Hi, security firms that guard depots, solar farms and building sites keep asking us for something to send out at night instead of a guard. Please design a four-wheeled, battery-powered surveillance rover with a camera on a mast, driven by radio. We'd build about 40 a year. Our shop does general machining and sheet metal, and we have regular suppliers for castings, mouldings, extrusions, printed parts, gears, rubber, circuit boards, heat treatment and coatings.

It has to pass a 900 mm doorway and be no longer or taller than 800 mm, so that it fits across a small van. Aim for 30 kg, because two people lift it in. It carries up to 10 kg of the customer's own kit on deck; their plates have four M6 holes on 100 x 200 mm. The ground is grass, gravel and mud with slopes up to 30 degrees, so give it at least 60 mm under the belly. It should do 5 km/h on the flat and run two hours on a charge at a mean of 200 W. Keep it at 24 V, which their chargers suit. It lives outdoors: IP54. The camera works day and night, looks out from at least 600 mm up, turns 130 degrees to either side of ahead and tilts from 25 degrees down to 50 up. Control and picture must reach 400 m in the open, and the guards want to see its position on their map.

Safety matters most, as people will walk around it. One push on a button stops everything that moves. It also stops if the radio link drops, and it can't drive off while it's on the charger. If the power fails on a slope, it stays put. And it mustn't drive itself off a loading dock, whichever way it's going.

## Design

**1. What the slope and the ground ask**

I expect about 34.4 kg empty, so 44.4 kg with the payload, or 436 N.
- Climbing 30°: 436 x sin 30° = 218 N, plus about 38 N of rolling drag. On 127 mm wheel radius that is 256 x 0.127 / 4 = 8.1 N m a wheel.
- Speed: 5 km/h needs 104 rpm on a 254 mm tyre.
- Shock: the loaded rover lands on one wheel at 3 g, 1,310 N.
- Energy: 200 W for two hours is 400 Wh.

**2. Steering: by skidding**

Steered front wheels would let it turn with less scrub. But a 254 x 78 tyre turned 30° reaches 87 mm inward from its middle instead of 39. The gap to the hull is 26 mm, so the hull would lose another 22 mm a side, just where the drives need width. Four fixed wheels turn the rover on the spot. With a wheelbase of 460 on a track of 740, and a grip of 0.8, scrubbing round takes at most 436 x 0.8 x 0.23 / 0.37 / 4 = 54 N a wheel, or 6.9 N m.

One motor a side with a chain would have to give 16 N m continuously. Four smaller motors need no chain.

**3. Wheel drives**

| | Needed | Given |
|---|---|---|
| Torque, rated | 8.1 N m, shared evenly | 0.477 x 25 x 0.8 = 9.5 N m |
| Torque, peak | kerbs, ruts | 20 N m at 17 A |
| Speed | 104 rpm | 3,000 / 25 = 120 rpm |
| Holding at the tyres, power off | 218 N | 4 x 0.5 x 25 / 0.127 = 394 N |

Each is a bought 24 V, 150 W brushless gearmotor with encoder and spring-applied brake. From the wall's outer face to the encoder's end it is 268.5 deep. Two back to back leave 73 mm between them in the 610 mm hull.

**4. Keeping wheel shocks out of the gearbox**

A wheel on the gearbox's own 14 mm shaft would stand at least 68 mm out: 1,310 x 68 / 269 mm³ = 330 MPa, with the shock going into the gearbox's bearings. So each wheel has its own 42CrMo4 shaft in two 6003 bearings 40 apart, behind a lip seal. The wheel's middle is 29 outside the outer one:
- shaft at that bearing, 17 across: 1,310 x 29 / 482 = 79 MPa;
- outer bearing: 1,310 x 69 / 40 = 2.3 kN, against a static rating of about 3.2 kN.

A jaw coupling passes only torque. Its 5 x 5 x 18 key bears 44 MPa rated and 92 at the peak. The bearing housing's spigot centres the motor bell, so nothing is shimmed. A 6 mm doubler backs the 3 mm wall.

The 5 inch rims split in the middle, so the stiff tyre needs no levering.

**5. A hull that sheds water**

A bolted frame with panels has many joints to seal. Instead one 2.5 mm 5052 sheet makes floor, nose and tail, and two 3 mm side plates are welded to it. The one large joint is the lid's: 3 mm foam squeezed to 2 on spacers, under 16 M5 screws. The floor lies 70 up, and the lamps and sensors under nose and tail stay above it. The payload sits on four blind M6 nuts between the mast beam and the front screws: 100 N on a 204 mm span, 200 wide, is 24 MPa, or 73 at 3 g, where 5052-H32 yields at about 160.

**6. Power, and every way to stop**

A 24 V, 20 Ah pack holds 480 Wh. It feeds a 60 A fuse, isolator, contactor and four fused driver boards. Stop button and key switch lie in series in one run line, which feeds the contactor's coil, the drivers' gates, the brakes and the camera servos. Breaking it takes the power from all six axes and drops the brakes. The controller opens the contactor, and the driver boards drop the brakes, on link loss and when the charger's plug bridges two pilot pins.

**7. Seeing an edge in time**

At 1.6 m/s, braking at 5 m/s² takes 0.26 m, and 0.05 s of delay adds 0.08. With sensors under the nose alone, the rover would back off a dock blind. So two distance sensors under the nose and two under the tail, aimed 16° down and 18° outward by printed wedges, look at the ground 0.40 m beyond the nearer axle.

On 30° downhill, standing still takes a grip of 0.58, and stopping within 0.40 m from full speed would take 1.05. So the controller, which has an inertial sensor, lowers the top speed evenly from 1.6 m/s on the flat to 0.3 at 30°. From 0.3 m/s the delay takes 0.015 m, and stopping in the other 0.385 takes 0.12 m/s², or a grip of 0.59.

**8. Mast, pod and camera head**

One thick tube would be simpler, but a wide pod wants wide support. Four 10 mm stainless rods carry it, the outer two in sockets 272 apart. With 2 kg at 500 mm height and 3 g, the outer rods alone see 59 x 117 / 2 = 3.5 N m at the 6.2 mm thread relief, or 147 MPa, which 304 stands: even annealed it yields at about 205. The pod's PA12 wall lets both aerials work inside it.

| Axis | Needed | Servo gives | Travel |
|---|---|---|---|
| Pan | 0.06 N m (0.4 kg, 30 mm off axis, on 30°), plus seal and washer drag | 0.8 N m | ±150° |
| Tilt | 0.06 N m (0.1 kg at 60 mm), plus washer drag | 0.9 N m | -30° to +60° |

A servo in line with the pan axis would block the leads. It stands beside a hollow spindle and drives it through 1:1 gears. Two bearings carry the head in pan; in tilt the camera hangs between its servo's horn and one bearing. The camera has an infrared lamp for the night.

**9. Leads**

Three leads climb to the pod in a conduit. The head's two hang in a four-turn coil that takes up the pan. The lid's leads form one loom with one plug, long enough to set the lid down beside the hull first. Connectors that could harm each other's circuits have different plugs.

**10. Making 40 a year**

No piece repays a stamping die or a mould, at 320 rim halves and 640 small lid spacers a year.
- Hull sheets, lid, battery tray, pod plates: 5052, laser-cut; bent where needed. Bends keep 2.5 or 4 mm inside radius.
- Housings, bells, rims, wheel centres, spindle: 6061, turned and milled, with seats that must align cut in one chucking.
- Floor channels: 6063, sawn. Mast sockets and foot: 6061, turned or milled. Rods: 304 bar, turned. Pan gears: brass and steel, hobbed.
- Wheel shafts: turned, keyed, ground. Hubs: 7075, with a broached keyway.
- Pod shell, yoke, camera case, servo carrier, wedges: PA12 powder printing; bearing and gear seats are machined afterwards.
- Gaskets: cut foam. Boards: FR4, assembled outside.
- Bought: gearmotors, couplings, bearings, seals, tyres, pack, switchgear, servos, radios, satellite receiver, camera, lamps, sensors.

**11. Assembly and service**

1. Press in studs and nuts, weld the hull, coat it.
2. Push the axle units in from outside; two screws hold each.
3. Fit the nose, tail and wall fittings.
4. Lower the drives in, slide them onto their spigots and bolt through.
5. Fit electronics plate, tray, pack and straps; plug in.
6. Fit the wheels, each on one M12 locknut.
7. Build mast and pod on the lid; close the lid.

Charging needs no opening. Reaching the pack means 16 screws.

**12. Check against the brief**

- Doorway 900: met, 818 over the tyres.
- Length and height 800: met, 714 and about 685 with the camera tilting.
- 30 kg: missed. I estimate 34.4 kg, to be weighed; the gearmotors alone are 7.8 kg. I see no cheap way to save 4.4 kg, so this is a question to the buyer: can the two people lift 17.2 kg each instead of 15?
- Payload 10 kg on 100 x 200: met by calculation for a low load centred on the nuts; a tall one is to be tested.
- Clearance 60: met, 70.
- 5 km/h: met, 5.7 at rated motor speed.
- Climbing 30°: to be tested. The mean torque is there, 8.1 N m against 9.5, but the lower wheels carry more weight and must push harder. Whether they stay within the rated 9.5 N m has to be worked out first, from the loaded rover's centre of gravity.
- Holding 30° without power: the brakes do, 394 N against 218. For the tyres it isn't shown: they need a grip of 0.58, which mud and wet grass may not give. Before release it must be measured there, and a tread found that reaches it.
- Two hours at 200 W, 24 V: met, 2.4 h from a new pack. Whether the customers' chargers suit is open: the pack takes 29.4 V at 5 A, through a plug that bridges the pilot pins. The buyer must tell us their voltage and plug.
- IP54: to be tested.
- Camera height 600: met, 662 level and 642 at full down-tilt. Pan and tilt: met, ±150° against ±130°, and -30° to +60° against -25° to +50°.
- Night picture, map position: to be tested.
- Radio 400 m: both sets are rated for 1 km; to be tested.
- Stop button, link loss, charger lock: provided for the wheels; to be tested on every rover. For the camera head, missed: tilt and pan have no brakes, so once their servos are off the camera may sink, and on a slope the head may swing round. Before release each of the two axes must get a friction washer that holds more than its 0.06 N m. The washers' seats, their springs and their grip when wet have to be worked out and tried.
- Edges: forwards and in reverse, 0.34 m against 0.40 on the flat, and within 0.40 downhill at the lowered speed, if the ground grips (0.51 on the flat, 0.59 at 30°); to be tested. For slippery ground a lower top speed must be set from the measured grip. At 30° that helps only with the better tread named above, as merely standing still takes 0.58. When nose or tail swings out in a turn, missed: no sensors watch the ground beside the wheels. In the side walls they would see the ground between the wheels but not beside them, as the tyres stand 104 mm further out. Before any rover goes out, a place must be worked out from which such sensors look past the tyres, and the controller must allow no turn beside a drop, all to be tested. The model below has neither these sensors nor the two washers yet.

Weak spots: the axles are rigid, so a wheel can lift on uneven ground. A 3 g landing on one wheel while sliding sideways adds up to 1,310 x 0.8 x 0.127 = 133 N m, which overloads both of that wheel's bearings: the outer one sees up to 5.6 kN against 3.2. Stronger bearings, and housings to take them, have to be designed before release. The controller shares out 55 A, so all four motors can't peak at once.

design.py (build123d, millimetres) builds the pieces and their assembly, and ends with product, the parts list, where each made piece names the folder of its shop programs. Its other words: bodies: what moves as one, the first standing still; joins: how the copies of a body hold; joints: a tree, each at 0 in the pose drawn; couples: gears, screws, belts and cables; rolls: how it runs on the floor; cables: drawn only; order: each copy with the way it comes from, and how far; show: about six seconds of the product at work; along: threaded on before the wire is fixed; carries: the load of its use; yearly: how many are made in a year; spec: the ratings, loads, sizes and flows of such a product; drives: what moves each axis; tools: tool points with their payload; unit: two parts of one bought reducer or screw. Part 1 of 4:

FILE: design.py
"""Four-wheeled skid-steer surveillance rover with a camera mast. The nose points to -x, so -y is its left side."""

import math
from functools import cache

from build123d import *


# ---- Stance
TYRE_D, TYRE_W = 254, 78
AXLE_Z = TYRE_D / 2
WHEELBASE, TRACK = 460, 740
CORNERS = {"front left": (-1, -1), "front right": (-1, 1), "rear left": (1, -1), "rear right": (1, 1)}
SPOKE_POSE = (92, 75, 104, 50)

# ---- Hull
SHEET, WALL, BEND_R = 2.5, 3, 4  # belly and lid; side plates
HULL_W, FLOOR_Z, DECK_Z = 610, 70, 182
NOSE_X, GLACIS = 302, 52  # the wedge's edge lies at axle height; the tail is alike
FLOOR_X = NOSE_X - (AXLE_Z - FLOOR_Z) / math.tan(math.radians(GLACIS))
DECK_X = NOSE_X - (DECK_Z - AXLE_Z) / math.tan(math.radians(GLACIS))
HATCH_X, HATCH_Y = 222, 265  # half sizes of the opening under the lid
INSIDE_W, INSIDE_Z = HULL_W - 2 * WALL, FLOOR_Z + SHEET
BELLY_LINE = [(-HATCH_X, DECK_Z), (-DECK_X, DECK_Z), (-NOSE_X, AXLE_Z), (-FLOOR_X, FLOOR_Z), (FLOOR_X, FLOOR_Z), (NOSE_X, AXLE_Z), (DECK_X, DECK_Z), (HATCH_X, DECK_Z)]
SIDE_FLANGE_L, RELIEF_W, RELIEF_DEEP = 2 * HATCH_X - 0.6, 1.5, 9  # bend reliefs, narrow enough for the corner welds to close
SIDE_LINE = [(0, 0), (DECK_Z - AXLE_Z, 0), (DECK_Z - AXLE_Z, HULL_W / 2 - HATCH_Y)]
MEMBER_X, MEMBER_W, MEMBER_H, MEMBER_WALL = 182, 25, 20, 2  # floor channels
DOUBLER_D, DOUBLER_T = 84, 6
LAMP_Y, LAMP_DOWN, SENSOR_Y, SENSOR_DOWN = 140, 24, 20, 30  # fittings under nose and tail, measured down the slope
# Wedges aim each drop sensor 16 degrees down and 18 outward. Its axis meets the ground 400 beyond the nearer axle, where the rover stops in 336 on the flat; its field takes in the wheel's track
WEDGE_ANGLE, WEDGE_TURN, WEDGE_D, WEDGE_H, TONGUE_W, TONGUE_REACH, SENSOR_L = 27, 40, 26, 8.5, 3, 11.5, 26
WEDGE_SHIFT, WEDGE_GRIP = SHEET * math.tan(math.radians(WEDGE_ANGLE)), 2 * WEDGE_H + SHEET / math.cos(math.radians(WEDGE_ANGLE))
BONDED_T = 1  # steel washers with a rubber lip, under the screws that pass an outer wall
WASHER_T, WASHER_GAP = 1, 0.8  # sealing washers under the panel fittings, free and squeezed
TAIL_UP = 50  # the stop button stands so high on the tail that the wedge's edge meets an obstacle first
ISOLATOR_X, CHARGE_X, SWITCH_Z = 10, -50, 122  # in the right wall, between the tyres
SWITCH_D, SWITCH_FLATS, STUD_PITCH, STUD_L = 20, 18.4, 24, 46  # two flats keep a rotary switch from turning in its hole

# ---- Lid
LID_L, LID_W, LID_CORNER = 494, 584, 12
GASKET_T, GASKET_GAP = 3, 2  # closed-cell foam, free and squeezed
LID_HOLE, LID_SPACER_D = 6.5, 11  # the holes allow for the welded hull; the lid lands on spacers
LID_Z = DECK_Z + GASKET_GAP
LID_TOP = LID_Z + SHEET
SCREW_X, SCREW_Y, SCREW_ROW = 236, 281, (-200, -70, 70, 200)
LID_SCREWS = [(s * SCREW_X, v) for s in (-1, 1) for v in SCREW_ROW] + [(v, s * SCREW_Y) for s in (-1, 1) for v in SCREW_ROW]
VENT_AT, RESET_AT, GNSS_AT, KEY_AT = (-208, -20), (-55, 146), (70, -83), (95, -215)
PAYLOAD_X, PAYLOAD_HOLE, PAYLOAD_THREAD = -130, 8.7, 9  # four blind M6 nuts on 100 x 200, flush with the deck
PAYLOAD_NUTS = [(PAYLOAD_X + a * 50, b * 100) for a in (-1, 1) for b in (-1, 1)]
BEAM_X, BEAM_W, BEAM_H, BEAM_L = 11, 86, 22, 510  # channel under the mast
BEAM_LINE = [(BEAM_W / 2, -BEAM_H), (BEAM_W / 2, 0), (-BEAM_W / 2, 0), (-BEAM_W / 2, -BEAM_H)]

# ---- Axle unit: z runs outward from the housing's flange
PILOT_D, PILOT_L, FLANGE_D, FLANGE_T, FLANGE_PCD = 50, 17, 84, 8, 64  # the flange seats on bare metal: the wall and the doubler are masked there
RING_ID, RING_CORD, RING_GROOVE_W, RING_DEEP = 74, 2, 2.7, 1.5  # ISO 3601 face groove, outside all holes: squeezed 25%, filled 78%
PIN_D, PIN_L, PIN_OUT, PIN_HOLE, PIN_DEEP = 4, 18, 4, 4.2, 4.8  # ISO 8752 pins through wall and doubler clock the housing and the bell
HOUSING_D, HOUSING_L = 46, 50
BEARING_ID, BEARING_OD, BEARING_W, BEARING_SPAN = 17, 35, 10, 40  # 6003: shaft k6, bore H7
LIP_ID, LIP_OD, LIP_W = 20, 32, 7  # DIN 3760 shaft seal
OUTER_SEAT = HOUSING_L - LIP_W - 2
INNER_SEAT = OUTER_SEAT - BEARING_SPAN - BEARING_W
BORE_GROOVE = (37, INNER_SEAT - 1.6, INNER_SEAT)  # DIN 472, 35 x 1.5: diameter, from, to
SHAFT_GROOVE = (16.2, INNER_SEAT - 1.1, INNER_SEAT)  # DIN 471, 17 x 1
HOUSING_OUT = [(PILOT_D / 2 - 0.05, -PILOT_L, 0.8), (PILOT_D / 2 - 0.05, 0), (FLANGE_D / 2, 0, 0.5), (FLANGE_D / 2, FLANGE_T, 0.5), (HOUSING_D / 2, FLANGE_T, 1), (HOUSING_D / 2, HOUSING_L, 1)]
HOUSING_IN = [(BEARING_OD / 2 + 0.01, -PILOT_L, 0.6), (BEARING_OD / 2 + 0.01, OUTER_SEAT), (15, OUTER_SEAT), (15, HOUSING_L - LIP_W), (LIP_OD / 2, HOUSING_L - LIP_W), (LIP_OD / 2, HOUSING_L, 0.6)]
SPACER_L, SPACER_BORE = BEARING_SPAN - BEARING_W, 31
SPACER_OUT = [(BEARING_OD / 2 - 0.05, 0, 0.3), (BEARING_OD / 2 - 0.05, SPACER_L, 0.3)]
SPACER_IN = [(SPACER_BORE / 2, 0), (SPACER_BORE / 2, SPACER_L)]
SLEEVE_COLLAR = (SPACER_BORE / 2 - 0.3, 12, 18)  # centres the sleeve in the spacer until the shaft comes: radius, from, to
SLEEVE_OUT = [(10.5, 0, 0.3), (10.5, SLEEVE_COLLAR[1]), (*SLEEVE_COLLAR[:2], 0.5), (*SLEEVE_COLLAR[::2], 0.5), (10.5, SLEEVE_COLLAR[2]), (10.5, SPACER_L, 0.3)]  # the balls take no load as the shaft is pressed in
SLEEVE_IN = [(BEARING_ID / 2 + 0.1, 0, 0.8), (BEARING_ID / 2 + 0.1, SPACER_L, 0.8)]
COUPLING_D, COUPLING_BORE, COUPLING_HUB, COUPLING_GAP, COUPLING_Z, COUPLING_SET = 30, 14, 18.5, 13, -15, 11  # jaw coupling, size 14, long hubs
COUPLING_L = 2 * COUPLING_HUB + COUPLING_GAP
GEARBOX_D, GEARBOX_L, GEARBOX_PILOT, GEARBOX_PCD, GEARBOX_SHAFT, GEAR_RATIO = 52, 66, 32, 40, 25, 25  # face of a 52 mm planetary gearbox
BELL_Z, BELL_D, BELL_RIM, BELL_FLANGE, BELL_END = -(WALL + DOUBLER_T), 56, 78, 12, 5
BELL_WINDOW_W, BELL_WINDOW_L, BELL_WINDOW_Z, BELL_WINDOW_R = 15, 37, -31.5, 4.5  # shows the jaws as they mesh, and both set screws
BELL_L = BELL_Z - COUPLING_Z + COUPLING_HUB + COUPLING_GAP + GEARBOX_SHAFT
MOTOR_D, MOTOR_L, BRAKE_D, BRAKE_L, ENCODER_D, ENCODER_L = 60, 95, 48, 22, 40, 14
MOTOR_END = -GEARBOX_L - MOTOR_L
BRAKE_END = MOTOR_END - BRAKE_L
BELL_OUT = [(BELL_D / 2, -BELL_L, 0.8), (BELL_D / 2, -BELL_FLANGE), (BELL_RIM / 2, -BELL_FLANGE, 0.5), (BELL_RIM / 2, 0, 0.5)]
BELL_IN = [(GEARBOX_PILOT / 2, -BELL_L, 0.5), (GEARBOX_PILOT / 2, BELL_END - BELL_L, 0.3), (PILOT_D / 2, BELL_END - BELL_L), (PILOT_D / 2, 0, 0.6)]
WHEEL_Z = (TRACK - HULL_W) / 2

# ---- Wheel: z runs outward from its middle plane
BEAD_D, BEAD_W, RIM_D, RIM_W = 127, 58, 152, 66  # 5 inch bead seat
BARREL_D, RIM_BORE, RIM_WEB, RIM_PCD = 122, 96, 4, 109
VALVE_NOTCH, VALVE_DEEP, VALVE_R, VALVE_TIP, VALVE_THREAD = 8, 4.5, 42, 32, 9  # Schrader; a pump head of 22 goes right on
RIM_OUT = [(BEAD_D / 2, 0, 0.5), (BEAD_D / 2, BEAD_W / 2), (RIM_D / 2, BEAD_W / 2, 1), (RIM_D / 2, RIM_W / 2, 1)]
RIM_IN = [(RIM_BORE / 2, 0, 0.3), (RIM_BORE / 2, RIM_WEB, 0.5), (BARREL_D / 2, RIM_WEB), (BARREL_D / 2, RIM_W / 2, 2)]
SPOKES, SPOKE_W, SPOKE_Z, LIP_Z, BOLT_Z, BOLT_POCKET = 3, 24, 25, 31, 22, 10
WINDOW_IN, WINDOW_OUT, POCKET_OUT, POCKET_Z, WINDOW_CORNER = 30, 49.5, 57.5, 7, 6.5
HUB_D, HUB_CUP, HUB_SLEEVE, HUB_BORE, HUB_PCD, HUB_SCREWS = 52, 32, 26, 15, 42, 6
HUB_BACK, HUB_SEAT, HUB_FLOOR, HUB_FACE, WEB_Z = -12, 14, 18, 35, 8
HUB_THREAD, HUB_DRILL = 12, 15  # depths of the M5 holes
CENTRE_OUT = [(RIM_BORE / 2 - 0.04, -RIM_WEB, 0.6), (RIM_BORE / 2 - 0.04, RIM_WEB), (BARREL_D / 2 - 0.1, RIM_WEB, 0.8), (BARREL_D / 2 - 0.1, LIP_Z, 0.3)]
CENTRE_IN = [(44, -RIM_WEB), (40, WEB_Z), (HUB_SLEEVE / 2, WEB_Z, 0.3), (HUB_SLEEVE / 2, HUB_SEAT, 0.6), (HUB_D / 2 + 0.3, HUB_SEAT), (HUB_D / 2 + 0.3, SPOKE_Z, 0.6), (54, SPOKE_Z), (59.5, LIP_Z)]
HUB_OUT = [(HUB_SLEEVE / 2 - 0.02, HUB_BACK, 0.8), (HUB_SLEEVE / 2 - 0.02, HUB_SEAT), (HUB_D / 2, HUB_SEAT, 0.5), (HUB_D / 2, HUB_FACE, 1)]
HUB_IN = [(HUB_BORE / 2, HUB_BACK, 0.5), (HUB_BORE / 2, HUB_FLOOR, 0.3), (HUB_CUP / 2, HUB_FLOOR), (HUB_CUP / 2, HUB_FACE, 1)]
LUGS, GROOVE_W, GROOVE_AT, TREAD_DEEP = 28, 5, 12, 4

# ---- Wheel shaft, in the axle unit's frame
SHAFT_START, COLLAR_END = COUPLING_Z - COUPLING_HUB, WHEEL_Z + HUB_BACK
THREAD_START, SHAFT_END = WHEEL_Z + HUB_FLOOR - 2, WHEEL_Z + HUB_FACE + 1
SHAFT_RELIEF = (9.4, THREAD_START, THREAD_START + 4.3)  # DIN 76 B, M12
WHEEL_KEY, WHEEL_KEY_L, WHEEL_KEY_DEEP, WHEEL_KEY_Z = 5, 22, 3, COLLAR_END + 14  # DIN 6885
DRIVE_KEY, DRIVE_KEY_L, DRIVE_KEY_DEEP = 5, 18, 3  # DIN 6885: 44 MPa on its flank at the rated torque, 92 at the peak
HUB_KEYWAY, CENTRE_HOLE = HUB_BORE / 2 + 2.3, 3
SHAFT_OUT = [(COUPLING_BORE / 2 - 0.01, SHAFT_START, 0.5), (COUPLING_BORE / 2 - 0.01, COUPLING_Z), (BEARING_ID / 2 + 0.005, COUPLING_Z, 0.8), (BEARING_ID / 2 + 0.005, OUTER_SEAT),
             (LIP_ID / 2, OUTER_SEAT, 0.5), (LIP_ID / 2, COLLAR_END, 0.3), (HUB_BORE / 2 - 0.015, COLLAR_END), (HUB_BORE / 2 - 0.015, THREAD_START, 0.6), (6, THREAD_START), (6, SHAFT_END, 1.2)]

# ---- Battery and electronics
THIN, THIN_R = 2, 2.5
BATTERY_X, BATTERY_L, BATTERY_W, BATTERY_H = -67, 150, 260, 70
MAIN_PLUG_X, MAIN_PLUG_L, CHARGE_PLUG_X, CHARGE_PLUG_L, PACK_PLUG_Z = 37, 18, -33, 12, 48  # on the pack's right end: both plugs pull out into the open bay
PAD_W, PAD_T, PAD_GAP = 20, 4, 3  # foam frame under the pack: width, free and squeezed; it presses with about 400 N
TRAY_L, TRAY_WALL, STRAP_W, STRAP_Y, STUD_REACH = 200, 25, 25, 100, 91
PAD_L, PAD_SPAN = BATTERY_L - 6, BATTERY_W - 6
TRAY_HALF, STRAP_HALF, STRAP_H = BATTERY_W / 2 + 1.5 + THIN, BATTERY_L / 2 + 0.5, PAD_GAP + BATTERY_H
TRAY_LINE = [(-TRAY_HALF, TRAY_WALL), (-TRAY_HALF, 0), (TRAY_HALF, 0), (TRAY_HALF, TRAY_WALL)]
STRAP_LINE = [(-TRAY_L / 2, 0), (-STRAP_HALF, 0), (-STRAP_HALF, STRAP_H), (STRAP_HALF, STRAP_H), (STRAP_HALF, 0), (TRAY_L / 2, 0)]
TRAY_STUDS = [(a * STUD_REACH, b * STRAP_Y) for b in (-1, 1) for a in (-1, 1)]
PLATE_X, PLATE_L, PLATE_W, MOUNT_H, HAND_Y = 101, 130, 524, 15, -132
PLATE_Z = INSIDE_Z + MOUNT_H
PLATE_TOP = PLATE_Z + THIN
MOUNTS = [(PLATE_X + a * 53, b * 160) for a in (-1, 1) for b in (-1, 1)]
STANDOFF_L, BOARD_T = 10, 1.6
BOARD_Z = PLATE_Z + STANDOFF_L
DRIVER_L, DRIVER_W, DRIVER_DX, DRIVER_Y = 62, 90, 33, 216
DRIVER_HOLES = [(a * 27, b * 41) for a in (-1, 1) for b in (-1, 1)]
DRIVER_SOCKETS = {"supply": ("XT30", -26, -30, 90), "motor": ("Mega-Fit", 0, 35, 180), "brake": (2, -18, -40, 0), "hall": (6, -4, -40, 0), "signal": (5, 14, -40, 0)}  # kind or pins, x, y, turn
CONTROL_L, CONTROL_W, CONTROL_Y = 120, 100, -50
CONTROL_HOLES = [(a * 55, b * 45) for a in (-1, 0, 1) for b in (-1, 1)]
# Leads with unlike pins have unlike plugs, so that none goes into a socket that would harm it; a plain number is a JST XH with so many pins.
SOCKET_ROW = {"sensor {}": ("PH4", -43), "lamp {}": (3, -29), "front {} encoder": (4, -15), "front {} driver": (5, 4), "rear {} driver": (5, 23), "rear {} encoder": (4, 41)}
CONTROL_SOCKETS = {name.format(side): (pins, x, s * 36, 0) for side, s in (("left", -1), ("right", 1)) for name, (pins, x) in SOCKET_ROW.items()} | {
    "lid": ("Mini-Fit", -52, 0, 90), "supply": ("XT30", 53, -22, 90), "coil": (2, 53, -8, 90), "stop": ("VH2", 53, 4, 90), "charger": ("PH2", 53, 24, 90),
    "tail sensor left": ("PH4", 36, 11, 0), "tail sensor right": ("PH4", 22, 18, 0)}
XH_WAYS, VH_PITCH = (2, 3, 4, 5, 6), 3.96
SOCKET_SIZES = {"XT30": (10.2, 5.2, 19), "Mega-Fit": (17.8, 12.4, 25), "Mini-Fit": (34.8, 9.6, 23), "PH4": (9.9, 4.5, 8), "PH2": (5.9, 4.5, 8), "VH2": (7.9, 8.5, 16.5),
                **{n: (2.5 * n + 2.4, 5.8, 10) for n in XH_WAYS}}  # length, width, mated height
XT30_POLES = {"black": -2.5, "red": 2.5}  # along the socket: pin 1 is minus, pin 2 is plus
PHASE_PITCH, SOCKET_DRILL = 5.7, 1.8
SOCKET_HOLES = {"XT30": [(x, 0) for x in XT30_POLES.values()], "VH2": [(s * VH_PITCH / 2, 0) for s in (-1, 1)],
                "Mega-Fit": [(a * PHASE_PITCH, b * PHASE_PITCH / 2) for a in (-1, 0, 1) for b in (-1, 1)] + [(8.2, -5.6)]}  # the last is a keying peg
CONTACTOR_AT, BLOCK_AT, LOGIC_FUSE_AT = (135, 87), (106, 24), (129, 132)  # on the plate
FUSE_AT, CHARGE_FUSE_AT = (-90, 235), (-110, 170)  # on the floor, beside the pack
FUSE_EARS, CONTACTOR_EARS, BLOCK_EARS, BLADE_EARS = ([(-x, 0), (x, 0)] for x in (12, 24, 46, 16))
FUSE_L, EAR_T, LOW_LUG, HIGH_LUG, BLOCK_H, BLOCK_PITCH, BLOCK_ROW = 60, 4, 18, 57, 26, 15, 9
LOOM_D, LOOM_Z, LOOP_Z, SADDLE_AT = 8, 148, 164, (72, -140)  # the lid's one loom lies in a loop of 630, so that the lid is set down beside the hull before it is unplugged
GEAR_SCREWS = [(x + a, y + b) for (x, y), ears in ((CONTACTOR_AT, CONTACTOR_EARS), (BLOCK_AT, BLOCK_EARS), (LOGIC_FUSE_AT, BLADE_EARS)) for a, b in ears]
FUSE_STUDS = [(x + a, y + b) for (x, y), ears in ((FUSE_AT, FUSE_EARS), (CHARGE_FUSE_AT, BLADE_EARS)) for a, b in ears]

# ---- Mast
POST_X, POST_Y, POST_D, POST_TOP, FOOT_D, FOOT_T = -7, 136, 25, 315, 70, 5
POST_L = POST_TOP - LID_TOP - FOOT_T
POST_BORE, POST_DEEP, POST_THREAD, POST_DRILL, DRAIN_D = 10.1, 76.4, 21, 26, 2.5  # the rod stands in the point of the bore
DRAIN_Z = POST_L - POST_DEEP - 1.5
POST_OUT = [(POST_D / 2, 0, 0.5), (POST_D / 2, POST_L, 3)]
THUMB_Z, ROD_D, ROD_X, SIDE_ROD_Z = 250, 10, (-3, 32), 238
BLOCK_L, BLOCK_W, BLOCK_T, BLOCK_CORNER = 64, 30, 28, 6  # the centre rods' foot
POSTS = [(POST_X, -POST_Y), (POST_X, POST_Y)]
RODS = POSTS + [(x, 0) for x in ROD_X]
POD_X, POD_L, POD_W, POD_Z, POD_TOP, POD_CORNER = 7, 82, 304, 394, 558, 20
POD_FLOOR, ROOF_T, ROOF_EAVE, POD_WALL, BOSS_D, BOSS_H, BOSS_IN = 4, 3, 1, 2.5, 10, 14, 10
# The shell's rims land on the plates; between their lips lies closed-cell foam, squeezed from 3 to 2, which is 23 to 43% with the print's error
POD_RIM, POD_RIM_H, POD_LIP, POD_GASKET_W = 7, 4.5, 1.3, 4
SHELL_H = POD_TOP - POD_Z - POD_FLOOR - ROOF_T
SIDE_BOSSES = [(a * (POD_L / 2 - BOSS_IN), y) for a in (-1, 1) for y in (-105, -45, 45, 105)]
POD_BOSSES = SIDE_BOSSES + [(0, b * (POD_W / 2 - BOSS_IN)) for b in (-1, 1)]
ROD_THREAD, ROD_STUD, ROD_RELIEF, ROD_TOP = 28, 13, 2.5, POD_Z + 17  # M8 ends
SIDE_ROD_L, CENTRE_ROD_L = ROD_TOP - SIDE_ROD_Z, ROD_TOP - LID_TOP - BLOCK_T
SIDE_ROD_OUT = [(ROD_D / 2, 0, 1), (ROD_D / 2, SIDE_ROD_L - ROD_THREAD, 0.3), (4, SIDE_ROD_L - ROD_THREAD), (4, SIDE_ROD_L, 0.9)]
CENTRE_ROD_OUT = [(4, -ROD_STUD, 0.9), (4, 0), (ROD_D / 2, 0), (ROD_D / 2, CENTRE_ROD_L - ROD_THREAD, 0.3), (4, CENTRE_ROD_L - ROD_THREAD), (4, CENTRE_ROD_L, 0.9)]
ROD_ROOT = 6.2
RADIO_Y, VIDEO_Y, RADIO_L, RADIO_W, RADIO_H, RADIO_PITCH, AERIAL_Y, RADIO_PLUG_X, PLUG_H = 84, -70, 60, 34, 18, 40, 20, 11, 6
POD_DRAIN_AT, BUS_HUB_AT, BUS_HUB_H, BUS_PITCH = (12, 127), (-4, 43), 9, 10
COIL_R, COIL_TOP, COIL_Z, COIL_TURNS, CLIP_Y = 24, 480, 432, 4, 18  # the head's two leads hang in a coil round the pan axis, whose radius stays between 23 and 30 over the range
CONDUIT_AT, CONDUIT_TURN, CONDUIT_REACH, CONDUIT_BEND, KNEE_H = (23, -127), -26, 143, 85, 12
CONDUIT_D, CONDUIT_CORE, CONDUIT_BORE, RIB_PITCH, ENTRY_D = 21.2, 18.6, 16.5, 4.5, 25  # NW 17 conduit, M25 x 1.5 entries
ELBOW_AT = (CONDUIT_AT[0] + CONDUIT_REACH * math.cos(math.radians(CONDUIT_TURN)), CONDUIT_AT[1] + CONDUIT_REACH * math.sin(math.radians(CONDUIT_TURN)))
KNEE_Z = LID_TOP + WASHER_GAP + KNEE_H

# ---- Pan drive: z runs up from the underside of the pod's roof
PAN_ID, PAN_OD, PAN_W, PAN_LOW, PAN_HIGH = 17, 26, 5, -12, -5  # two 6803, one on each side of a shoulder: shaft k6, bore K7
PAN_LIP_ID, PAN_LIP_OD, PAN_LIP_W, PAN_TOP = 20, 28, 4, 5  # shaft seal above them, flush with the spigot
PAN_SPIGOT, PAN_FLANGE, PAN_FLANGE_T, PAN_PILOT, PAN_BOTTOM, PAN_PCD, PAN_BORE, PAN_SEAT, PAN_FLAT = 34, 62, 8, 40, -13, 54, 9, 14, 6.3
SPINDLE_D, SPINDLE_PCD, SPINDLE_TOP = 38, 29, 11
MODULE, TEETH, GEAR_W, GEAR_Z, BACKLASH, SET_Z = 1, 36, 8, -30, 0.1, -18
GEAR_TIP, GEAR_CENTRES = MODULE * (TEETH + 2) / 2, MODULE * TEETH
PAN_HOUSING_OUT = [(PAN_PILOT / 2 - 0.01, PAN_BOTTOM, 0.6), (PAN_PILOT / 2 - 0.01, -PAN_FLANGE_T), (PAN_FLANGE / 2, -PAN_FLANGE_T, 0.5), (PAN_FLANGE / 2, 0, 0.3), (PAN_SPIGOT / 2 - 0.15, 0), (PAN_SPIGOT / 2 - 0.15, PAN_TOP, 0.6)]
PAN_HOUSING_IN = [(PAN_OD / 2 - 0.005, PAN_BOTTOM, 0.4), (PAN_OD / 2 - 0.005, PAN_LOW + PAN_W), (11.8, PAN_LOW + PAN_W), (11.8, PAN_HIGH), (PAN_OD / 2 - 0.005, PAN_HIGH), (PAN_OD / 2 - 0.005, PAN_TOP - PAN_LIP_W, 0.3),
                  (PAN_LIP_OD / 2, PAN_TOP - PAN_LIP_W), (PAN_LIP_OD / 2, PAN_TOP, 0.5)]
SPINDLE_OUT = [(PAN_SEAT / 2 - 0.015, GEAR_Z, 0.5), (PAN_SEAT / 2 - 0.015, PAN_LOW + 0.3), (PAN_ID / 2 + 0.005, PAN_LOW + 0.3, 0.5), (PAN_ID / 2 + 0.005, PAN_HIGH + PAN_W), (9.6, PAN_HIGH + PAN_W),
               (PAN_LIP_ID / 2, PAN_TOP - PAN_LIP_W), (PAN_LIP_ID / 2, PAN_TOP + 1), (SPINDLE_D / 2, PAN_TOP + 1, 0.3), (SPINDLE_D / 2, SPINDLE_TOP, 0.6)]
SPINDLE_IN = [(PAN_BORE / 2, GEAR_Z, 0.5), (PAN_BORE / 2, SPINDLE_TOP, 0.8)]
GEAR_OUT = [(GEAR_TIP, GEAR_Z, 0.3), (GEAR_TIP, GEAR_Z + GEAR_W, 0.3), (13, GEAR_Z + GEAR_W), (13, PAN_LOW - 2, 0.3), (9.7, PAN_LOW - 2), (9.7, PAN_LOW, 0.3)]
GEAR_IN = [(PAN_SEAT / 2, GEAR_Z, 0.3), (PAN_SEAT / 2, PAN_LOW, 0.4)]
SERVO_NOSE, SERVO_TAIL, SERVO_W, SERVO_TOP, SERVO_BOTTOM = 10, 35, 24.6, -4.5, -36.5  # 45 mm bus servo, measured from its horn's face
HORN_D, HORN_T, HORN_PCD, HORN_SEAT = 20, 4, 14, 1
SERVO_HOLES = [(x, b * 9.5) for x in (6, 30) for b in (-1, 1)]
PINION_OUT = [(GEAR_TIP, 0, 0.3), (GEAR_TIP, GEAR_W, 0.3)]
PINION_IN = [(HORN_D / 2 + 0.05, 0, 0.3), (HORN_D / 2 + 0.05, HORN_SEAT), (3, HORN_SEAT), (3, GEAR_W)]
CARRIER_W, CARRIER_FLOOR, CARRIER_SCREWS = 36, 5, [(28, -11), (28, 11), (41, 0)]
CARRIER_RING, CARRIER_BORE, CARRIER_FIT = 49, PAN_PILOT + 0.04, 2.6  # its ring pilots on the pan housing, and close holes place the servo: the gears' centres hold to 0.15
HORN_DOWN = -GEAR_Z - HORN_SEAT  # from the roof to the horn's face
STOP_R, STOP_ARC, STOP_HOLE = 45, 46, 3.02
PLUG_L, PLUG_HOLES = 10, 1.8  # rubber plug, flush with the spindle's top: it keeps the rain out and grips both leads, whose plugs pass the bore

# ---- Head: x runs along the tilt axis, y is the way it looks
PAN_POSE, PAN_LIMIT, TILT_RANGE = -116, 150, (-30, 60)
TILT_H, YOKE_LEFT, YOKE_RIGHT, YOKE_W, YOKE_BASE, YOKE_STEP, YOKE_SKIRT = 26, -62, 48.5, 40, 13, 17, 3
HORN_X, LUG_X, SHOULDER_X, LUG_D, DUCT_W, DUCT_Z = 7, -14, -4, 24, 8, 10  # the shoulder screw seats inside the lug, on an insert that is set from the horn's side
DRIP_D, DRIP_GAP = SPINDLE_D + 6, 1.2  # a skirt under the yoke reaches down round the pan seal
IDLER_ID, IDLER_OD, IDLER_W, IDLER_L, PILLOW_X, PILLOW_T, PILLOW_D = 6, 13, 5, 45, -48.5, 12, 22  # 686 on an ISO 7379 shoulder screw
IDLER_SEAT, SHOULDER_SEAT = IDLER_OD + 0.04, IDLER_ID + 0.05
NECK_W, NECK_BACK, NECK_FRONT, NECK_Z, LEAD_Z = 42, -13, 3, 17, 23.5
JACK_D, JACK_IN, JACK_RIM, JACK_OUT, JACK_PLUG = 8, 10, 1.5, 7, 22  # IEC 61076 M8 socket and its plug
CAMERA_W, CAMERA_Z, CAMERA_H, CAMERA_BACK, CAMERA_SPLIT, CAMERA_FRONT, CAMERA_CORNER, CAMERA_WALL = 46, 29, 62, -20, 16, 22, 5.5, 2.5
LENS_Z, INFRARED_Z, GLASS_D, GLASS_T, MODULE_Y, MODULE_PITCH = 70, 45, 22, 2, 4, 21
CAMERA_GASKET_T, CAMERA_GAP, CAMERA_COLLAR, CAMERA_LIP = 2, 1.3, 5.8, 3.3  # foam, free and squeezed; collars round the screws set the gap
CAMERA_SCREWS = [(a * (CAMERA_W / 2 - CAMERA_CORNER), CAMERA_Z + CAMERA_H / 2 + b * (CAMERA_H / 2 - CAMERA_CORNER)) for a in (-1, 1) for b in (-1, 1)]

# ---- Standard sizes
PITCH = {2.5: 0.45, 3: 0.5, 4: 0.7, 5: 0.8, 6: 1, 8: 1.25, 12: 1.75}
CLEAR = {2.5: 2.9, 3: 3.4, 4: 4.5, 5: 5.5, 6: 6.6, 8: 9}
TAP_DRILL = {3: 2.5, 4: 3.3, 5: 4.2, 6: 5, 8: 6.8}
CLINCH = {4: (5.4, 7.9), 5: (6.4, 8.7)}  # hole, body
STANDOFF_D, PANEL_PLAY = 4.2, 0.3
EDGE_BREAK = 0.3  # on the cut edges of lid, side plates and pod roof that a hand meets
UP, DOWN = (Align.CENTER, Align.CENTER, Align.MIN), (Align.CENTER, Align.CENTER, Align.MAX)


# ======== Helpers
def chamfered(corners):
    """A closed outline; a third number at a corner breaks it by so much."""
    out = []
    for before, (r, z, *size), after in zip([corners[-1], *corners], corners, [*corners[1:], corners[0]]):
        for other in (before, after) if size else ():
            share = size[0] / math.dist((r, z), other[:2])
            out.append((r + (other[0] - r) * share, z + (other[1] - z) * share))
        out += [] if size else [(r, z)]
    return out


def turned_outline(outside, inside=None):
    """Radius and height round a turned piece: up its outside and down its bore, or down its axis."""
    return chamfered(outside + (inside or [(0, outside[0][1]), (0, outside[-1][1])])[::-1])


def half_section(outside, inside=None):
    with BuildSketch(Plane.XZ) as section:
        Polygon(*turned_outline(outside, inside), align=None)
    return section.sketch


def ring_section(inner, outer, low, high):
    return half_section([(outer / 2, low), (outer / 2, high)], [(inner / 2, low), (inner / 2, high)])


def folded_section(plane, line, thickness, radius):
    """A sheet that lies to the left of a line, bent to an inside radius at each corner."""
    points = [Vector(p) for p in line]
    ways = [(b - a).normalized() for a, b in zip(points, points[1:])]
    lefts = [Vector(-w.Y, w.X) for w in ways]
    far = [p + (a + b) * (thickness / (1 + a.dot(b))) for p, a, b in zip(points, [lefts[0], *lefts], [*lefts, lefts[-1]])]
    with BuildSketch(plane) as section:
        Polygon(*points, *far[::-1], align=None)
        for near, other, a, b in zip(points[1:], far[1:], ways, ways[1:]):
            outer, inner = (near, other) if a.cross(b).Z > 0 else (other, near)
            fillet(section.vertices().sort_by_distance(outer)[0], radius + thickness)
            fillet(section.vertices().sort_by_distance(inner)[0], radius)
    return section.sketch


def circle_of(pcd, count, start=0):
    return [(pcd / 2 * math.cos(math.radians(a)), pcd / 2 * math.sin(math.radians(a))) for a in (start + 360 * k / count for k in range(count))]


def blind_hole(d, depth, thread=0, thread_depth=0):
    """A drilled hole down from z = 0 with its 118 degree point, tapped part of the way."""
    mouth = [(thread / 2, -thread_depth), (thread / 2, 0)] if thread else []
    with BuildPart(mode=Mode.PRIVATE) as hole:
        revolve(half_section([(d / 2, -depth), (d / 2, -thread_depth), *mouth], [(0, -depth - 0.3 * d), (0, 0)]))
    return hole.part


def glacis(end, upper, along, y):
    """A place on the outside of the nose (end -1) or tail (+1), measured from the wedge's edge; z points out."""
    rise, run, up = math.sin(math.radians(GLACIS)), math.cos(math.radians(GLACIS)), 1 if upper else -1
    return Plane((end * (NOSE_X - along * run), y, AXLE_Z + up * along * rise), (0, 1, 0), (end * rise, 0, up * run)).location


def right_wall(x):
    """A place on the outside of the right wall; z points out, y up."""
    return Plane((x, HULL_W / 2, SWITCH_Z), (-1, 0, 0), (0, 1, 0)).location


def switch_outline(play=0):
    with BuildSketch(mode=Mode.PRIVATE) as outline:
        Circle((SWITCH_D + play) / 2)
        Rectangle(SWITCH_FLATS + play, 2 * SWITCH_D, mode=Mode.INTERSECT)
    return outline.sketch


LAMPS = [glacis(-1, False, LAMP_DOWN, s * LAMP_Y) for s in (-1, 1)]
SENSOR_SEATS = [glacis(end, False, SENSOR_DOWN, s * SENSOR_Y) * Rot(0, 0, end * (90 - s * WEDGE_TURN)) for end in (-1, 1) for s in (-1, 1)]  # two at the nose, then two at the tail
WEDGE_FACE = Rot(0, WEDGE_ANGLE, 0) * Pos(0, 0, WEDGE_H)
SENSORS = [seat * WEDGE_FACE for seat in SENSOR_SEATS]
STOP_BUTTON, CHARGE_SOCKET, ISOLATOR = glacis(1, True, TAIL_UP, 0), right_wall(CHARGE_X), right_wall(ISOLATOR_X)
DRIVERS = [Pos(PLATE_X + a * DRIVER_DX, s * DRIVER_Y, BOARD_Z) * Rot(0, 0, 90 - 90 * s) for a, s in CORNERS.values()]
CONTROLLER = Pos(PLATE_X, CONTROL_Y, BOARD_Z)
STANDOFFS = [tuple((board * Pos(*hole)).position)[:2] for board, holes in [*((d, DRIVER_HOLES) for d in DRIVERS), (CONTROLLER, CONTROL_HOLES)] for hole in holes]
FLANGE_BOLTS, GEARBOX_BOLTS = circle_of(FLANGE_PCD, 4, 45), circle_of(GEARBOX_PCD, 4, 45)
KEEPERS, PINS = circle_of(FLANGE_PCD, 2), circle_of(FLANGE_PCD, 2, 90)
RIM_BOLTS, HUB_BOLTS = circle_of(RIM_PCD, SPOKES), circle_of(HUB_PCD, HUB_SCREWS, 30)
PAN_BOLTS, SPINDLE_BOLTS, HORN_BOLTS = circle_of(PAN_PCD, 4, 45), circle_of(SPINDLE_PCD, 4, 45), circle_of(HORN_PCD, 4, 45)
ROOF_CARRIER = [(-y, GEAR_CENTRES + x) for x, y in CARRIER_SCREWS]
RADIO_SCREWS = [(0, y + s * RADIO_PITCH / 2) for y in (RADIO_Y, VIDEO_Y) for s in (-1, 1)]


# ======== Hull
def make_belly():
    """Floor, both wedges and the end flanges of the hatch, from one sheet."""
    with BuildPart() as belly:
        extrude(folded_section(Plane.XZ, BELLY_LINE, SHEET, BEND_R), INSIDE_W / 2, both=True)
        with Locations(*[(x, y, DECK_Z) for x, y in LID_SCREWS if abs(x) == SCREW_X]):
            Hole(CLINCH[5][0] / 2, SHEET)
        with Locations(*[(BATTERY_X + x, y, INSIDE_Z) for x, y in TRAY_STUDS]):  # flush studs
            Hole(2.5, SHEET)
        with Locations(*[(x, y, INSIDE_Z) for x, y in MOUNTS + FUSE_STUDS]):
            Hole(2, SHEET)
        with Locations(*LAMPS):
            Hole((16 + PANEL_PLAY) / 2, SHEET)
        with BuildSketch(*[Plane(seat * Pos(-WEDGE_SHIFT / 2, 0)) for seat in SENSOR_SEATS]):  # slots for the slanting sensors, notched for the wedges' tongues
            SlotOverall((16 + PANEL_PLAY) / math.cos(math.radians(WEDGE_ANGLE)) + WEDGE_SHIFT, 16 + PANEL_PLAY)
            Rectangle(2 * TONGUE_REACH - WEDGE_SHIFT + PANEL_PLAY, TONGUE_W + PANEL_PLAY)
        extrude(amount=-SHEET, mode=Mode.SUBTRACT)
        with Locations(STOP_BUTTON):  # IEC 60947 22.3 hole
            Hole((22 + PANEL_PLAY) / 2, SHEET)
    return belly.part


def make_sensor_wedge():  # one lies on each face of the sheet
    with BuildPart() as wedge:
        with Locations(WEDGE_FACE):
            Cylinder(WEDGE_D / 2, 2 * WEDGE_H, align=DOWN)
        split(bisect_by=Plane.XY)
        Box(TONGUE_REACH, TONGUE_W, 1, align=(Align.MAX, Align.CENTER, Align.MAX))
        with Locations(WEDGE_FACE):
            Hole((16 + PANEL_PLAY) / 2)
    return wedge.part


def axle_holes(keeper_d):
    with BuildSketch(mode=Mode.PRIVATE) as holes:
        Circle(PILOT_D / 2 + 0.2)
        for d, places in ((CLEAR[6], FLANGE_BOLTS), (keeper_d, KEEPERS), (PIN_D, PINS)):
            with Locations(*places):
                Circle(d / 2)
    return holes.sketch


def hull_outline():
    """The hull seen from the side; y runs up from the axles."""
    with BuildSketch(mode=Mode.PRIVATE) as outline:
        Polygon(*[(x, z - AXLE_Z) for x, z in BELLY_LINE[1:-1]], align=None)
        fillet(outline.vertices(), BEND_R + SHEET)
    return outline.sketch


def side_wall(switches):
    """The flat wall of a side plate, up to where its bend begins."""
    top = DECK_Z - AXLE_Z
    with BuildSketch(mode=Mode.PRIVATE) as wall:
        add(hull_outline())
        with Locations((0, top)):
            Rectangle(SIDE_FLANGE_L, 2 * (BEND_R + WALL), mode=Mode.SUBTRACT)
            with GridLocations(SIDE_FLANGE_L + RELIEF_W, 0, 2, 1):
                SlotOverall(2 * RELIEF_DEEP, RELIEF_W, rotation=90, mode=Mode.SUBTRACT)
        with GridLocations(WHEELBASE, 0, 2, 1):
            add(axle_holes(CLEAR[4]), mode=Mode.SUBTRACT)
        if switches:
            with Locations((ISOLATOR_X, SWITCH_Z - AXLE_Z)):
                add(switch_outline(PANEL_PLAY), mode=Mode.SUBTRACT)
            with Locations((CHARGE_X, SWITCH_Z - AXLE_Z)):
                Circle((16 + PANEL_PLAY) / 2, mode=Mode.SUBTRACT)
    return wall.sketch


def make_side_plate(switches=False):
    """z runs inward from its outer face."""
    with BuildPart() as plate:
        extrude(side_wall(switches), WALL, dir=(0, 0, 1))
        with BuildSketch(Plane.YZ):
            add(folded_section(Plane.XY, SIDE_LINE, WALL, BEND_R))
            with Locations((SIDE_LINE[1][0] - BEND_R - WALL, 0)):
                Rectangle(HULL_W, HULL_W, align=(Align.MIN, Align.CENTER), mode=Mode.INTERSECT)
        extrude(amount=SIDE_FLANGE_L / 2, both=True)
        with Locations(*[Pos(x, DECK_Z - AXLE_Z, HULL_W / 2 - SCREW_Y) * Rot(-90, 0, 0) for x in SCREW_ROW]):
            Hole(CLINCH[5][0] / 2, WALL)
    return plate.part


def make_switch_plate():  # the right wall, with isolator and charge socket
    return make_side_plate(True)


def make_cross_member():
    with BuildPart() as member:
        with BuildSketch(Plane.XZ):
            Rectangle(MEMBER_W, MEMBER_H, align=(Align.CENTER, Align.MAX))
            with Locations((0, -MEMBER_WALL)):
                Rectangle(MEMBER_W - 2 * MEMBER_WALL, MEMBER_H, align=(Align.CENTER, Align.MAX), mode=Mode.SUBTRACT)
        extrude(amount=INSIDE_W / 2 - 0.5, both=True)
    return member.part


def make_doubler():
    with BuildPart() as doubler:
        with BuildSketch():
            Circle(DOUBLER_D / 2)
            add(axle_holes(4), mode=Mode.SUBTRACT)  # M4 for the keeper screws
        extrude(amount=DOUBLER_T)
    return doubler.part


def make_lid():
    with BuildPart() as lid:
        with BuildSketch():
            RectangleRounded(LID_L, LID_W, LID_CORNER)
            for d, places in ((LID_HOLE, LID_SCREWS), (CLEAR[8], RODS), (12 + PANEL_PLAY, [VENT_AT, RESET_AT, GNSS_AT]), (PAYLOAD_HOLE, PAYLOAD_NUTS), (ENTRY_D + PANEL_PLAY, [ELBOW_AT])):
                with Locations(*places):
                    Circle(d / 2, mode=Mode.SUBTRACT)
            with Locations(KEY_AT):
                add(switch_outline(PANEL_PLAY), mode=Mode.SUBTRACT)
        extrude(amount=SHEET)
    return lid.part


def make_lid_gasket():
    with BuildPart() as gasket:
        with BuildSketch():
            RectangleRounded(LID_L - 2, LID_W - 2, LID_CORNER - 1)
            RectangleRounded(2 * HATCH_X + 4, 2 * HATCH_Y + 4, 4, mode=Mode.SUBTRACT)
            with Locations(*LID_SCREWS):  # tight on the spacers, which stay in it when the lid is off
                Circle(LID_SPACER_D / 2 - 0.25, mode=Mode.SUBTRACT)
        extrude(amount=GASKET_T)
    return gasket.part


def make_lid_spacer():
    with BuildPart() as spacer:
        Cylinder(LID_SPACER_D / 2, GASKET_GAP, align=UP)
        Hole(LID_HOLE / 2)
    return spacer.part


def make_mast_beam():
    with BuildPart() as beam:
        extrude(folded_section(Plane.XZ, BEAM_LINE, SHEET, BEND_R), BEAM_L / 2, both=True)
        with Locations(*[(x - BEAM_X, y) for x, y in RODS]):
            Hole(CLEAR[8] / 2, SHEET)
    return beam.part


# ======== Axle and drive
def make_bearing_housing():
    with BuildPart() as housing:
        revolve(half_section(HOUSING_OUT, HOUSING_IN))
        revolve(ring_section(BEARING_OD - 1, *BORE_GROOVE), mode=Mode.SUBTRACT)
        revolve(ring_section(RING_ID, RING_ID + 2 * RING_GROOVE_W, 0, RING_DEEP), mode=Mode.SUBTRACT)
        with Locations(*FLANGE_BOLTS):
            Hole(CLEAR[6] / 2)
        with Locations(*KEEPERS):  # two screws keep it on the wall while the drive is off
            Hole(CLEAR[4] / 2)
        with Locations(*[Pos(x, y) * Rot(180, 0, 0) for x, y in PINS]):
            add(blind_hole(PIN_HOLE, PIN_DEEP), mode=Mode.SUBTRACT)
    return housing.part


def make_bearing_spacer():
    with BuildPart() as spacer:
        revolve(half_section(SPACER_OUT, SPACER_IN))
    return spacer.part


def make_shaft_sleeve():
    with BuildPart() as sleeve:
        revolve(half_section(SLEEVE_OUT, SLEEVE_IN))
    return sleeve.part


def bell_window():
    with BuildSketch(mode=Mode.PRIVATE) as window:
        RectangleRounded(BELL_WINDOW_L, BELL_WINDOW_W, BELL_WINDOW_R)
    return window.sketch


def make_motor_bell():
    with BuildPart() as bell:
        revolve(half_section(BELL_OUT, BELL_IN))
        for d, places in ((6, FLANGE_BOLTS), (CLEAR[5], GEARBOX_BOLTS), (CLEAR[4], KEEPERS), (PIN_HOLE, PINS)):  # the first are M6
            with Locations(*places):
                Hole(d / 2)
        extrude(Plane((0, 0, BELL_WINDOW_Z), (0, 0, 1), (1, 0, 0)) * bell_window(), BELL_D, dir=(1, 0, 0), mode=Mode.SUBTRACT)
    return bell.part


def make_wheel_shaft():
    with BuildPart() as shaft:
        revolve(half_section(SHAFT_OUT, [(CENTRE_HOLE / 2, SHAFT_START), (0, SHAFT_START + CENTRE_HOLE / 2), (0, SHAFT_END - CENTRE_HOLE / 2), (CENTRE_HOLE / 2, SHAFT_END)]))
        for root, low, high in (SHAFT_GROOVE, SHAFT_RELIEF):
            revolve(ring_section(root, LIP_ID, low, high), mode=Mode.SUBTRACT)
        with BuildSketch(Plane.YZ.offset(HUB_BORE / 2 - WHEEL_KEY_DEEP)):
            with Locations((0, WHEEL_KEY_Z)):
                SlotOverall(WHEEL_KEY_L, WHEEL_KEY, rotation=90)
        extrude(amount=WHEEL_KEY, mode=Mode.SUBTRACT)
        with BuildSketch(Plane.YZ.offset(COUPLING_BORE / 2 - DRIVE_KEY_DEEP)):
            with Locations((0, SHAFT_START)):
                SlotOverall(2 * DRIVE_KEY_L, DRIVE_KEY, rotation=90)
        extrude(amount=DRIVE_KEY, mode=Mode.SUBTRACT)
    return shaft.part


# ======== Wheel
def make_rim_half():
    """Two halves meet back to back, so that the stiff tyre needs no levering."""
    with BuildPart() as rim:
        revolve(half_section(RIM_OUT, RIM_IN))
        with Locations(*RIM_BOLTS):
            Hole(CLEAR[5] / 2)
        Box(RIM_D / 2, VALVE_NOTCH, VALVE_DEEP, align=(Align.MAX, Align.CENTER, Align.MIN), mode=Mode.SUBTRACT)
    return rim.part


def wheel_windows(outer):
    """The three openings between the spokes, out to a radius."""
    with BuildSketch(mode=Mode.PRIVATE) as windows:
        Circle(outer)
        Circle(WINDOW_IN, mode=Mode.SUBTRACT)
        with PolarLocations(RIM_D / 4, SPOKES):
            Rectangle(RIM_D / 2, SPOKE_W, mode=Mode.SUBTRACT)
        fillet(windows.vertices(), WINDOW_CORNER)
    return windows.sketch


def make_wheel_centre():
    with BuildPart() as centre:
        revolve(half_section(CENTRE_OUT, CENTRE_IN))
        extrude(wheel_windows(WINDOW_OUT), RIM_W, both=True, mode=Mode.SUBTRACT)
        extrude(Pos(0, 0, POCKET_Z) * wheel_windows(POCKET_OUT), RIM_W, dir=(0, 0, 1), mode=Mode.SUBTRACT)
        with Locations(*RIM_BOLTS, *HUB_BOLTS):
            Hole(CLEAR[5] / 2)
        with Locations(*[(x, y, BOLT_Z) for x, y in RIM_BOLTS]):
            Cylinder(BOLT_POCKET / 2, RIM_W, align=UP, mode=Mode.SUBTRACT)
    return centre.part


def make_wheel_hub():
    with BuildPart() as hub:
        revolve(half_section(HUB_OUT, HUB_IN))
        Box(HUB_KEYWAY, WHEEL_KEY, 2 * HUB_FACE, align=(Align.MIN, Align.CENTER, Align.CENTER), mode=Mode.SUBTRACT)  # DIN 6885
        with Locations(*[Pos(x, y, HUB_SEAT) * Rot(180, 0, 0) for x, y in HUB_BOLTS]):
            add(blind_hole(TAP_DRILL[5], HUB_DRILL, 5, HUB_THREAD), mode=Mode.SUBTRACT)
    return hub.part


def tyre_section(inset, low):
    """The tyre's cross-section, taken in by inset at the wall and by more at the tread, from radius low."""
    wall, crown = TYRE_W / 2 - inset, TYRE_D / 2 - 1.6 * inset
    bead, heel, shoulder = BEAD_W / 2 - inset, RIM_D / 2 + 0.5, (crown - 9, wall - 8)
    with BuildSketch(mode=Mode.PRIVATE) as section:
        with BuildLine():
            Polyline((heel, -bead), (low, -bead), (low, bead), (heel, bead))
            for s in (-1, 1):
                ThreePointArc((heel, s * bead), (97, s * wall), (shoulder[0], s * shoulder[1]))
            ThreePointArc((shoulder[0], -shoulder[1]), (crown, 0), shoulder)
        make_face()
        fillet(section.vertices().group_by(Axis.X)[-1], 14 - inset)
    return section.sketch


def make_tyre():
    """Three rows of blocks; the middle row is staggered."""
    crown = TYRE_D / 2 - TREAD_DEEP
    with BuildPart() as grooves:
        with BuildSketch(Plane.XZ):
            for s in (-1, 1):
                Polygon(*[(r, s * z) for r, z in ((crown - 0.5, GROOVE_AT), (crown - 4, 24), (crown - 11, 32), (104, 36), (100, 42), (crown + 8, 42), (crown + 8, GROOVE_AT))][::s], align=None)
        extrude(amount=GROOVE_W / 2, both=True)
        with PolarLocations(crown + TREAD_DEEP, 1, 180 / LUGS):
            Box(2 * TREAD_DEEP, GROOVE_W, 2 * GROOVE_AT)
    with BuildPart() as tyre:
        with BuildSketch(Plane.XZ):
            add(tyre_section(0, BEAD_D / 2))
            add(tyre_section(5, BEAD_D / 2 - 1), mode=Mode.SUBTRACT)
            with Locations((crown + TREAD_DEEP - 1.5, 0)), GridLocations(0, 2 * GROOVE_AT, 1, 2):
                Rectangle(2 * TREAD_DEEP, 4, mode=Mode.SUBTRACT)
        revolve()
        with PolarLocations(0, LUGS):
            add(grooves.part.solids(), mode=Mode.SUBTRACT)
    return tyre.part


def make_inner_tube():
    with BuildPart() as tube:
        with BuildSketch(Plane.XZ):
            add(tyre_section(5, BEAD_D / 2))
            add(tyre_section(6.2, BEAD_D / 2 + 1.2), mode=Mode.SUBTRACT)
        revolve()
    return tube.part


def make_valve():
    with BuildPart() as valve:
        with BuildLine(Plane.XZ) as path:
            FilletPolyline((-BEAD_D / 2, 0), (-VALVE_R, 0), (-VALVE_R, VALVE_TIP - VALVE_THREAD), radius=6)
        with BuildSketch(Plane.YZ.offset(-BEAD_D / 2)):
            Circle(3.2)
        sweep(path=path.line)
        with Locations((-VALVE_R, 0, VALVE_TIP)):
            Cylinder(4, VALVE_THREAD, align=DOWN)
    return valve.part


# ======== Battery and electronics
def make_battery_tray():
    with BuildPart() as tray:
        extrude(folded_section(Plane.YZ, TRAY_LINE, THIN, THIN_R), TRAY_L / 2, both=True)
        with Locations(*TRAY_STUDS):
            Hole(CLEAR[5] / 2, THIN)
        with BuildSketch():  # window inside the pad
            RectangleRounded(PAD_L - 2 * PAD_W - 2, PAD_SPAN - 2 * PAD_W - 2, 8)
        extrude(amount=THIN, mode=Mode.SUBTRACT)
    return tray.part


def make_battery_pad():
    with BuildPart() as pad:
        with BuildSketch():
            RectangleRounded(PAD_L, PAD_SPAN, 5)
            RectangleRounded(PAD_L - 2 * PAD_W, PAD_SPAN - 2 * PAD_W, 5, mode=Mode.SUBTRACT)
        extrude(amount=PAD_T)
    return pad.part


def make_battery_strap():
    with BuildPart() as strap:
        extrude(folded_section(Plane.XZ, STRAP_LINE, THIN, THIN_R), STRAP_W / 2, both=True)
        with GridLocations(2 * STUD_REACH, 0, 2, 1):
            Hole(CLEAR[5] / 2, THIN)
    return strap.part


def make_electronics_plate():
    with BuildPart() as plate:
        with BuildSketch():
            with Locations((PLATE_X, 0)):
                RectangleRounded(PLATE_L, PLATE_W, 6)
            for d, places in ((CLEAR[4], MOUNTS), (STANDOFF_D, STANDOFFS), (CLINCH[4][0], GEAR_SCREWS)):
                with Locations(*places):
                    Circle(d / 2, mode=Mode.SUBTRACT)
            with Locations((PLATE_X, HAND_Y)):  # hand hold
                SlotOverall(90, 30, mode=Mode.SUBTRACT)
        extrude(amount=THIN)
    return plate.part

def bare_board(length, width, holes, sockets):
    with BuildPart() as board:
        with BuildSketch():
            RectangleRounded(length, width, 2)
            with Locations(*holes):
                Circle(1.6, mode=Mode.SUBTRACT)
            with Locations(*[Pos(x, y) * Rot(0, 0, turn) * Pos(*hole) for kind, x, y, turn in sockets.values() for hole in SOCKET_HOLES.get(kind, ())]):
                Circle(SOCKET_DRILL / 2, mode=Mode.SUBTRACT)
        extrude(amount=BOARD_T)
    return board.part


def make_driver_board():
    return bare_board(DRIVER_L, DRIVER_W, DRIVER_HOLES, DRIVER_SOCKETS)


def make_controller_board():
    return bare_board(CONTROL_L, CONTROL_W, CONTROL_HOLES, CONTROL_SOCKETS)


# ======== Mast and pod
def make_post_foot():
    with BuildPart() as foot:
        Cylinder(FOOT_D / 2, FOOT_T, align=UP)
        Hole(CLEAR[8] / 2)
    return foot.part


def make_post():
    """A socket for a side rod; a thumb screw takes up its play."""
    with BuildPart() as post:
        revolve(half_section(POST_OUT))
        with Locations((0, 0, POST_L)):
            add(blind_hole(POST_BORE, POST_DEEP), mode=Mode.SUBTRACT)
            Cone(POST_BORE / 2, POST_BORE / 2 + 0.5, 0.5, align=DOWN, mode=Mode.SUBTRACT)
        with Locations(Rot(180, 0, 0)):
            add(blind_hole(TAP_DRILL[8], POST_DRILL, 8, POST_THREAD), mode=Mode.SUBTRACT)
        with Locations(Pos(0, 0, THUMB_Z - LID_TOP - FOOT_T) * Rot(0, 90, 0)):  # M5
            Cylinder(2.5, POST_D, align=UP, mode=Mode.SUBTRACT)
        with Locations(Pos(0, 0, DRAIN_Z) * Rot(0, 90, 0)):  # drain
            Cylinder(DRAIN_D / 2, POST_D, align=UP, mode=Mode.SUBTRACT)
    return post.part


def make_mast_foot():
    with BuildPart() as foot:
        with BuildSketch():
            RectangleRounded(BLOCK_L, BLOCK_W, BLOCK_CORNER)
        extrude(amount=BLOCK_T)
        chamfer(foot.edges().group_by(Axis.Z)[-1], 1)
        with GridLocations(ROD_X[1] - ROD_X[0], 0, 2, 1):  # M8
            Hole(4)
    return foot.part


def make_side_rod():
    with BuildPart() as rod:
        revolve(half_section(SIDE_ROD_OUT))
        revolve(ring_section(ROD_ROOT, 9, SIDE_ROD_L - ROD_THREAD, SIDE_ROD_L - ROD_THREAD + ROD_RELIEF), mode=Mode.SUBTRACT)
    return rod.part


def make_centre_rod():
    with BuildPart() as rod:
        revolve(half_section(CENTRE_ROD_OUT))
        for low in (-ROD_RELIEF, CENTRE_ROD_L - ROD_THREAD):
            revolve(ring_section(ROD_ROOT, 9, low, low + ROD_RELIEF), mode=Mode.SUBTRACT)
    return rod.part


def pod_outline(inset):
    with BuildSketch(mode=Mode.PRIVATE) as outline:
        RectangleRounded(POD_L - 2 * inset, POD_W - 2 * inset, POD_CORNER - inset)
    return outline.sketch


def pod_band(outer, inner):
    """What lies between two distances from the pod's outline."""
    with BuildSketch(mode=Mode.PRIVATE) as band:
        add(pod_outline(outer))
        add(pod_outline(inner), mode=Mode.SUBTRACT)
    return band.sketch


def pod_plate(thickness, eave, holes):
    with BuildPart() as plate:
        with BuildSketch():
            add(pod_outline(-eave))
            for d, places in ((CLEAR[4], POD_BOSSES), *holes):
                with Locations(*places):
                    Circle(d / 2, mode=Mode.SUBTRACT)
        extrude(amount=thickness)
    return plate.part


def make_pod_floor():
    return pod_plate(POD_FLOOR, 0, [(8.5, [(x - POD_X, y) for x, y in RODS]), (ENTRY_D + PANEL_PLAY, [(CONDUIT_AT[0] - POD_X, CONDUIT_AT[1])]), (CLEAR[3], RADIO_SCREWS), (12 + PANEL_PLAY, [POD_DRAIN_AT])])


def make_pod_roof():
    return pod_plate(ROOF_T, ROOF_EAVE, [(PAN_SPIGOT, [(0, 0)]), (CLEAR[4], PAN_BOLTS + ROOF_CARRIER), (STOP_HOLE, [(0, STOP_R)])])


def make_pod_shell():  # plastic, so that the aerials work behind it
    ends = lambda high: (Plane.XY, Plane.XY.offset(SHELL_H - high))
    with BuildPart() as shell:
        with BuildSketch():
            add(pod_band(0, POD_WALL))
            with Locations(*[(math.copysign(POD_L / 2 - BOSS_IN / 2, x), y) for x, y in SIDE_BOSSES]):  # ribs
                Rectangle(BOSS_IN, POD_WALL)
        extrude(amount=SHELL_H)
        with BuildSketch(*ends(POD_RIM_H)):
            add(pod_band(0, POD_RIM))
        extrude(amount=POD_RIM_H)
        with BuildSketch(*ends(BOSS_H)):
            for x, y in POD_BOSSES:
                with Locations(Pos(x, y) * Rot(0, 0, math.degrees(math.atan2(0, x) if x else math.atan2(y, 0)))):
                    Circle(BOSS_D / 2)
                    Rectangle(BOSS_IN - 1, BOSS_D, align=(Align.MIN, Align.CENTER))
        extrude(amount=BOSS_H)
        with BuildSketch(*ends(GASKET_GAP)):
            add(pod_band(POD_LIP, POD_RIM - POD_LIP))
        extrude(amount=GASKET_GAP, mode=Mode.SUBTRACT)
        with Locations(*[Pos(x, y, z) * Rot(turn, 0, 0) for x, y in POD_BOSSES for z, turn in ((0, 180), (SHELL_H, 0))]):  # M4 inserts
            Hole(2.5, 9)
    return shell.part


def make_pod_gasket():
    with BuildPart() as gasket:
        extrude(pod_band((POD_RIM - POD_GASKET_W) / 2, (POD_RIM + POD_GASKET_W) / 2), GASKET_T, dir=(0, 0, 1))
    return gasket.part


# ======== Pan drive
def make_pan_housing():
    with BuildPart() as housing:
        revolve(half_section(PAN_HOUSING_OUT, PAN_HOUSING_IN))
        with Locations(*PAN_BOLTS):  # M4
            Hole(2)
    return housing.part


def make_pan_spindle():
    with BuildPart() as spindle:
        revolve(half_section(SPINDLE_OUT, SPINDLE_IN))
        with Locations(*SPINDLE_BOLTS):  # M3
            Hole(1.5)
        with Locations((PAN_FLAT, 0, SET_Z)):  # flat for the set screw
            Box(2, PAN_SEAT, 6, align=(Align.MIN, Align.CENTER, Align.CENTER), mode=Mode.SUBTRACT)
    return spindle.part
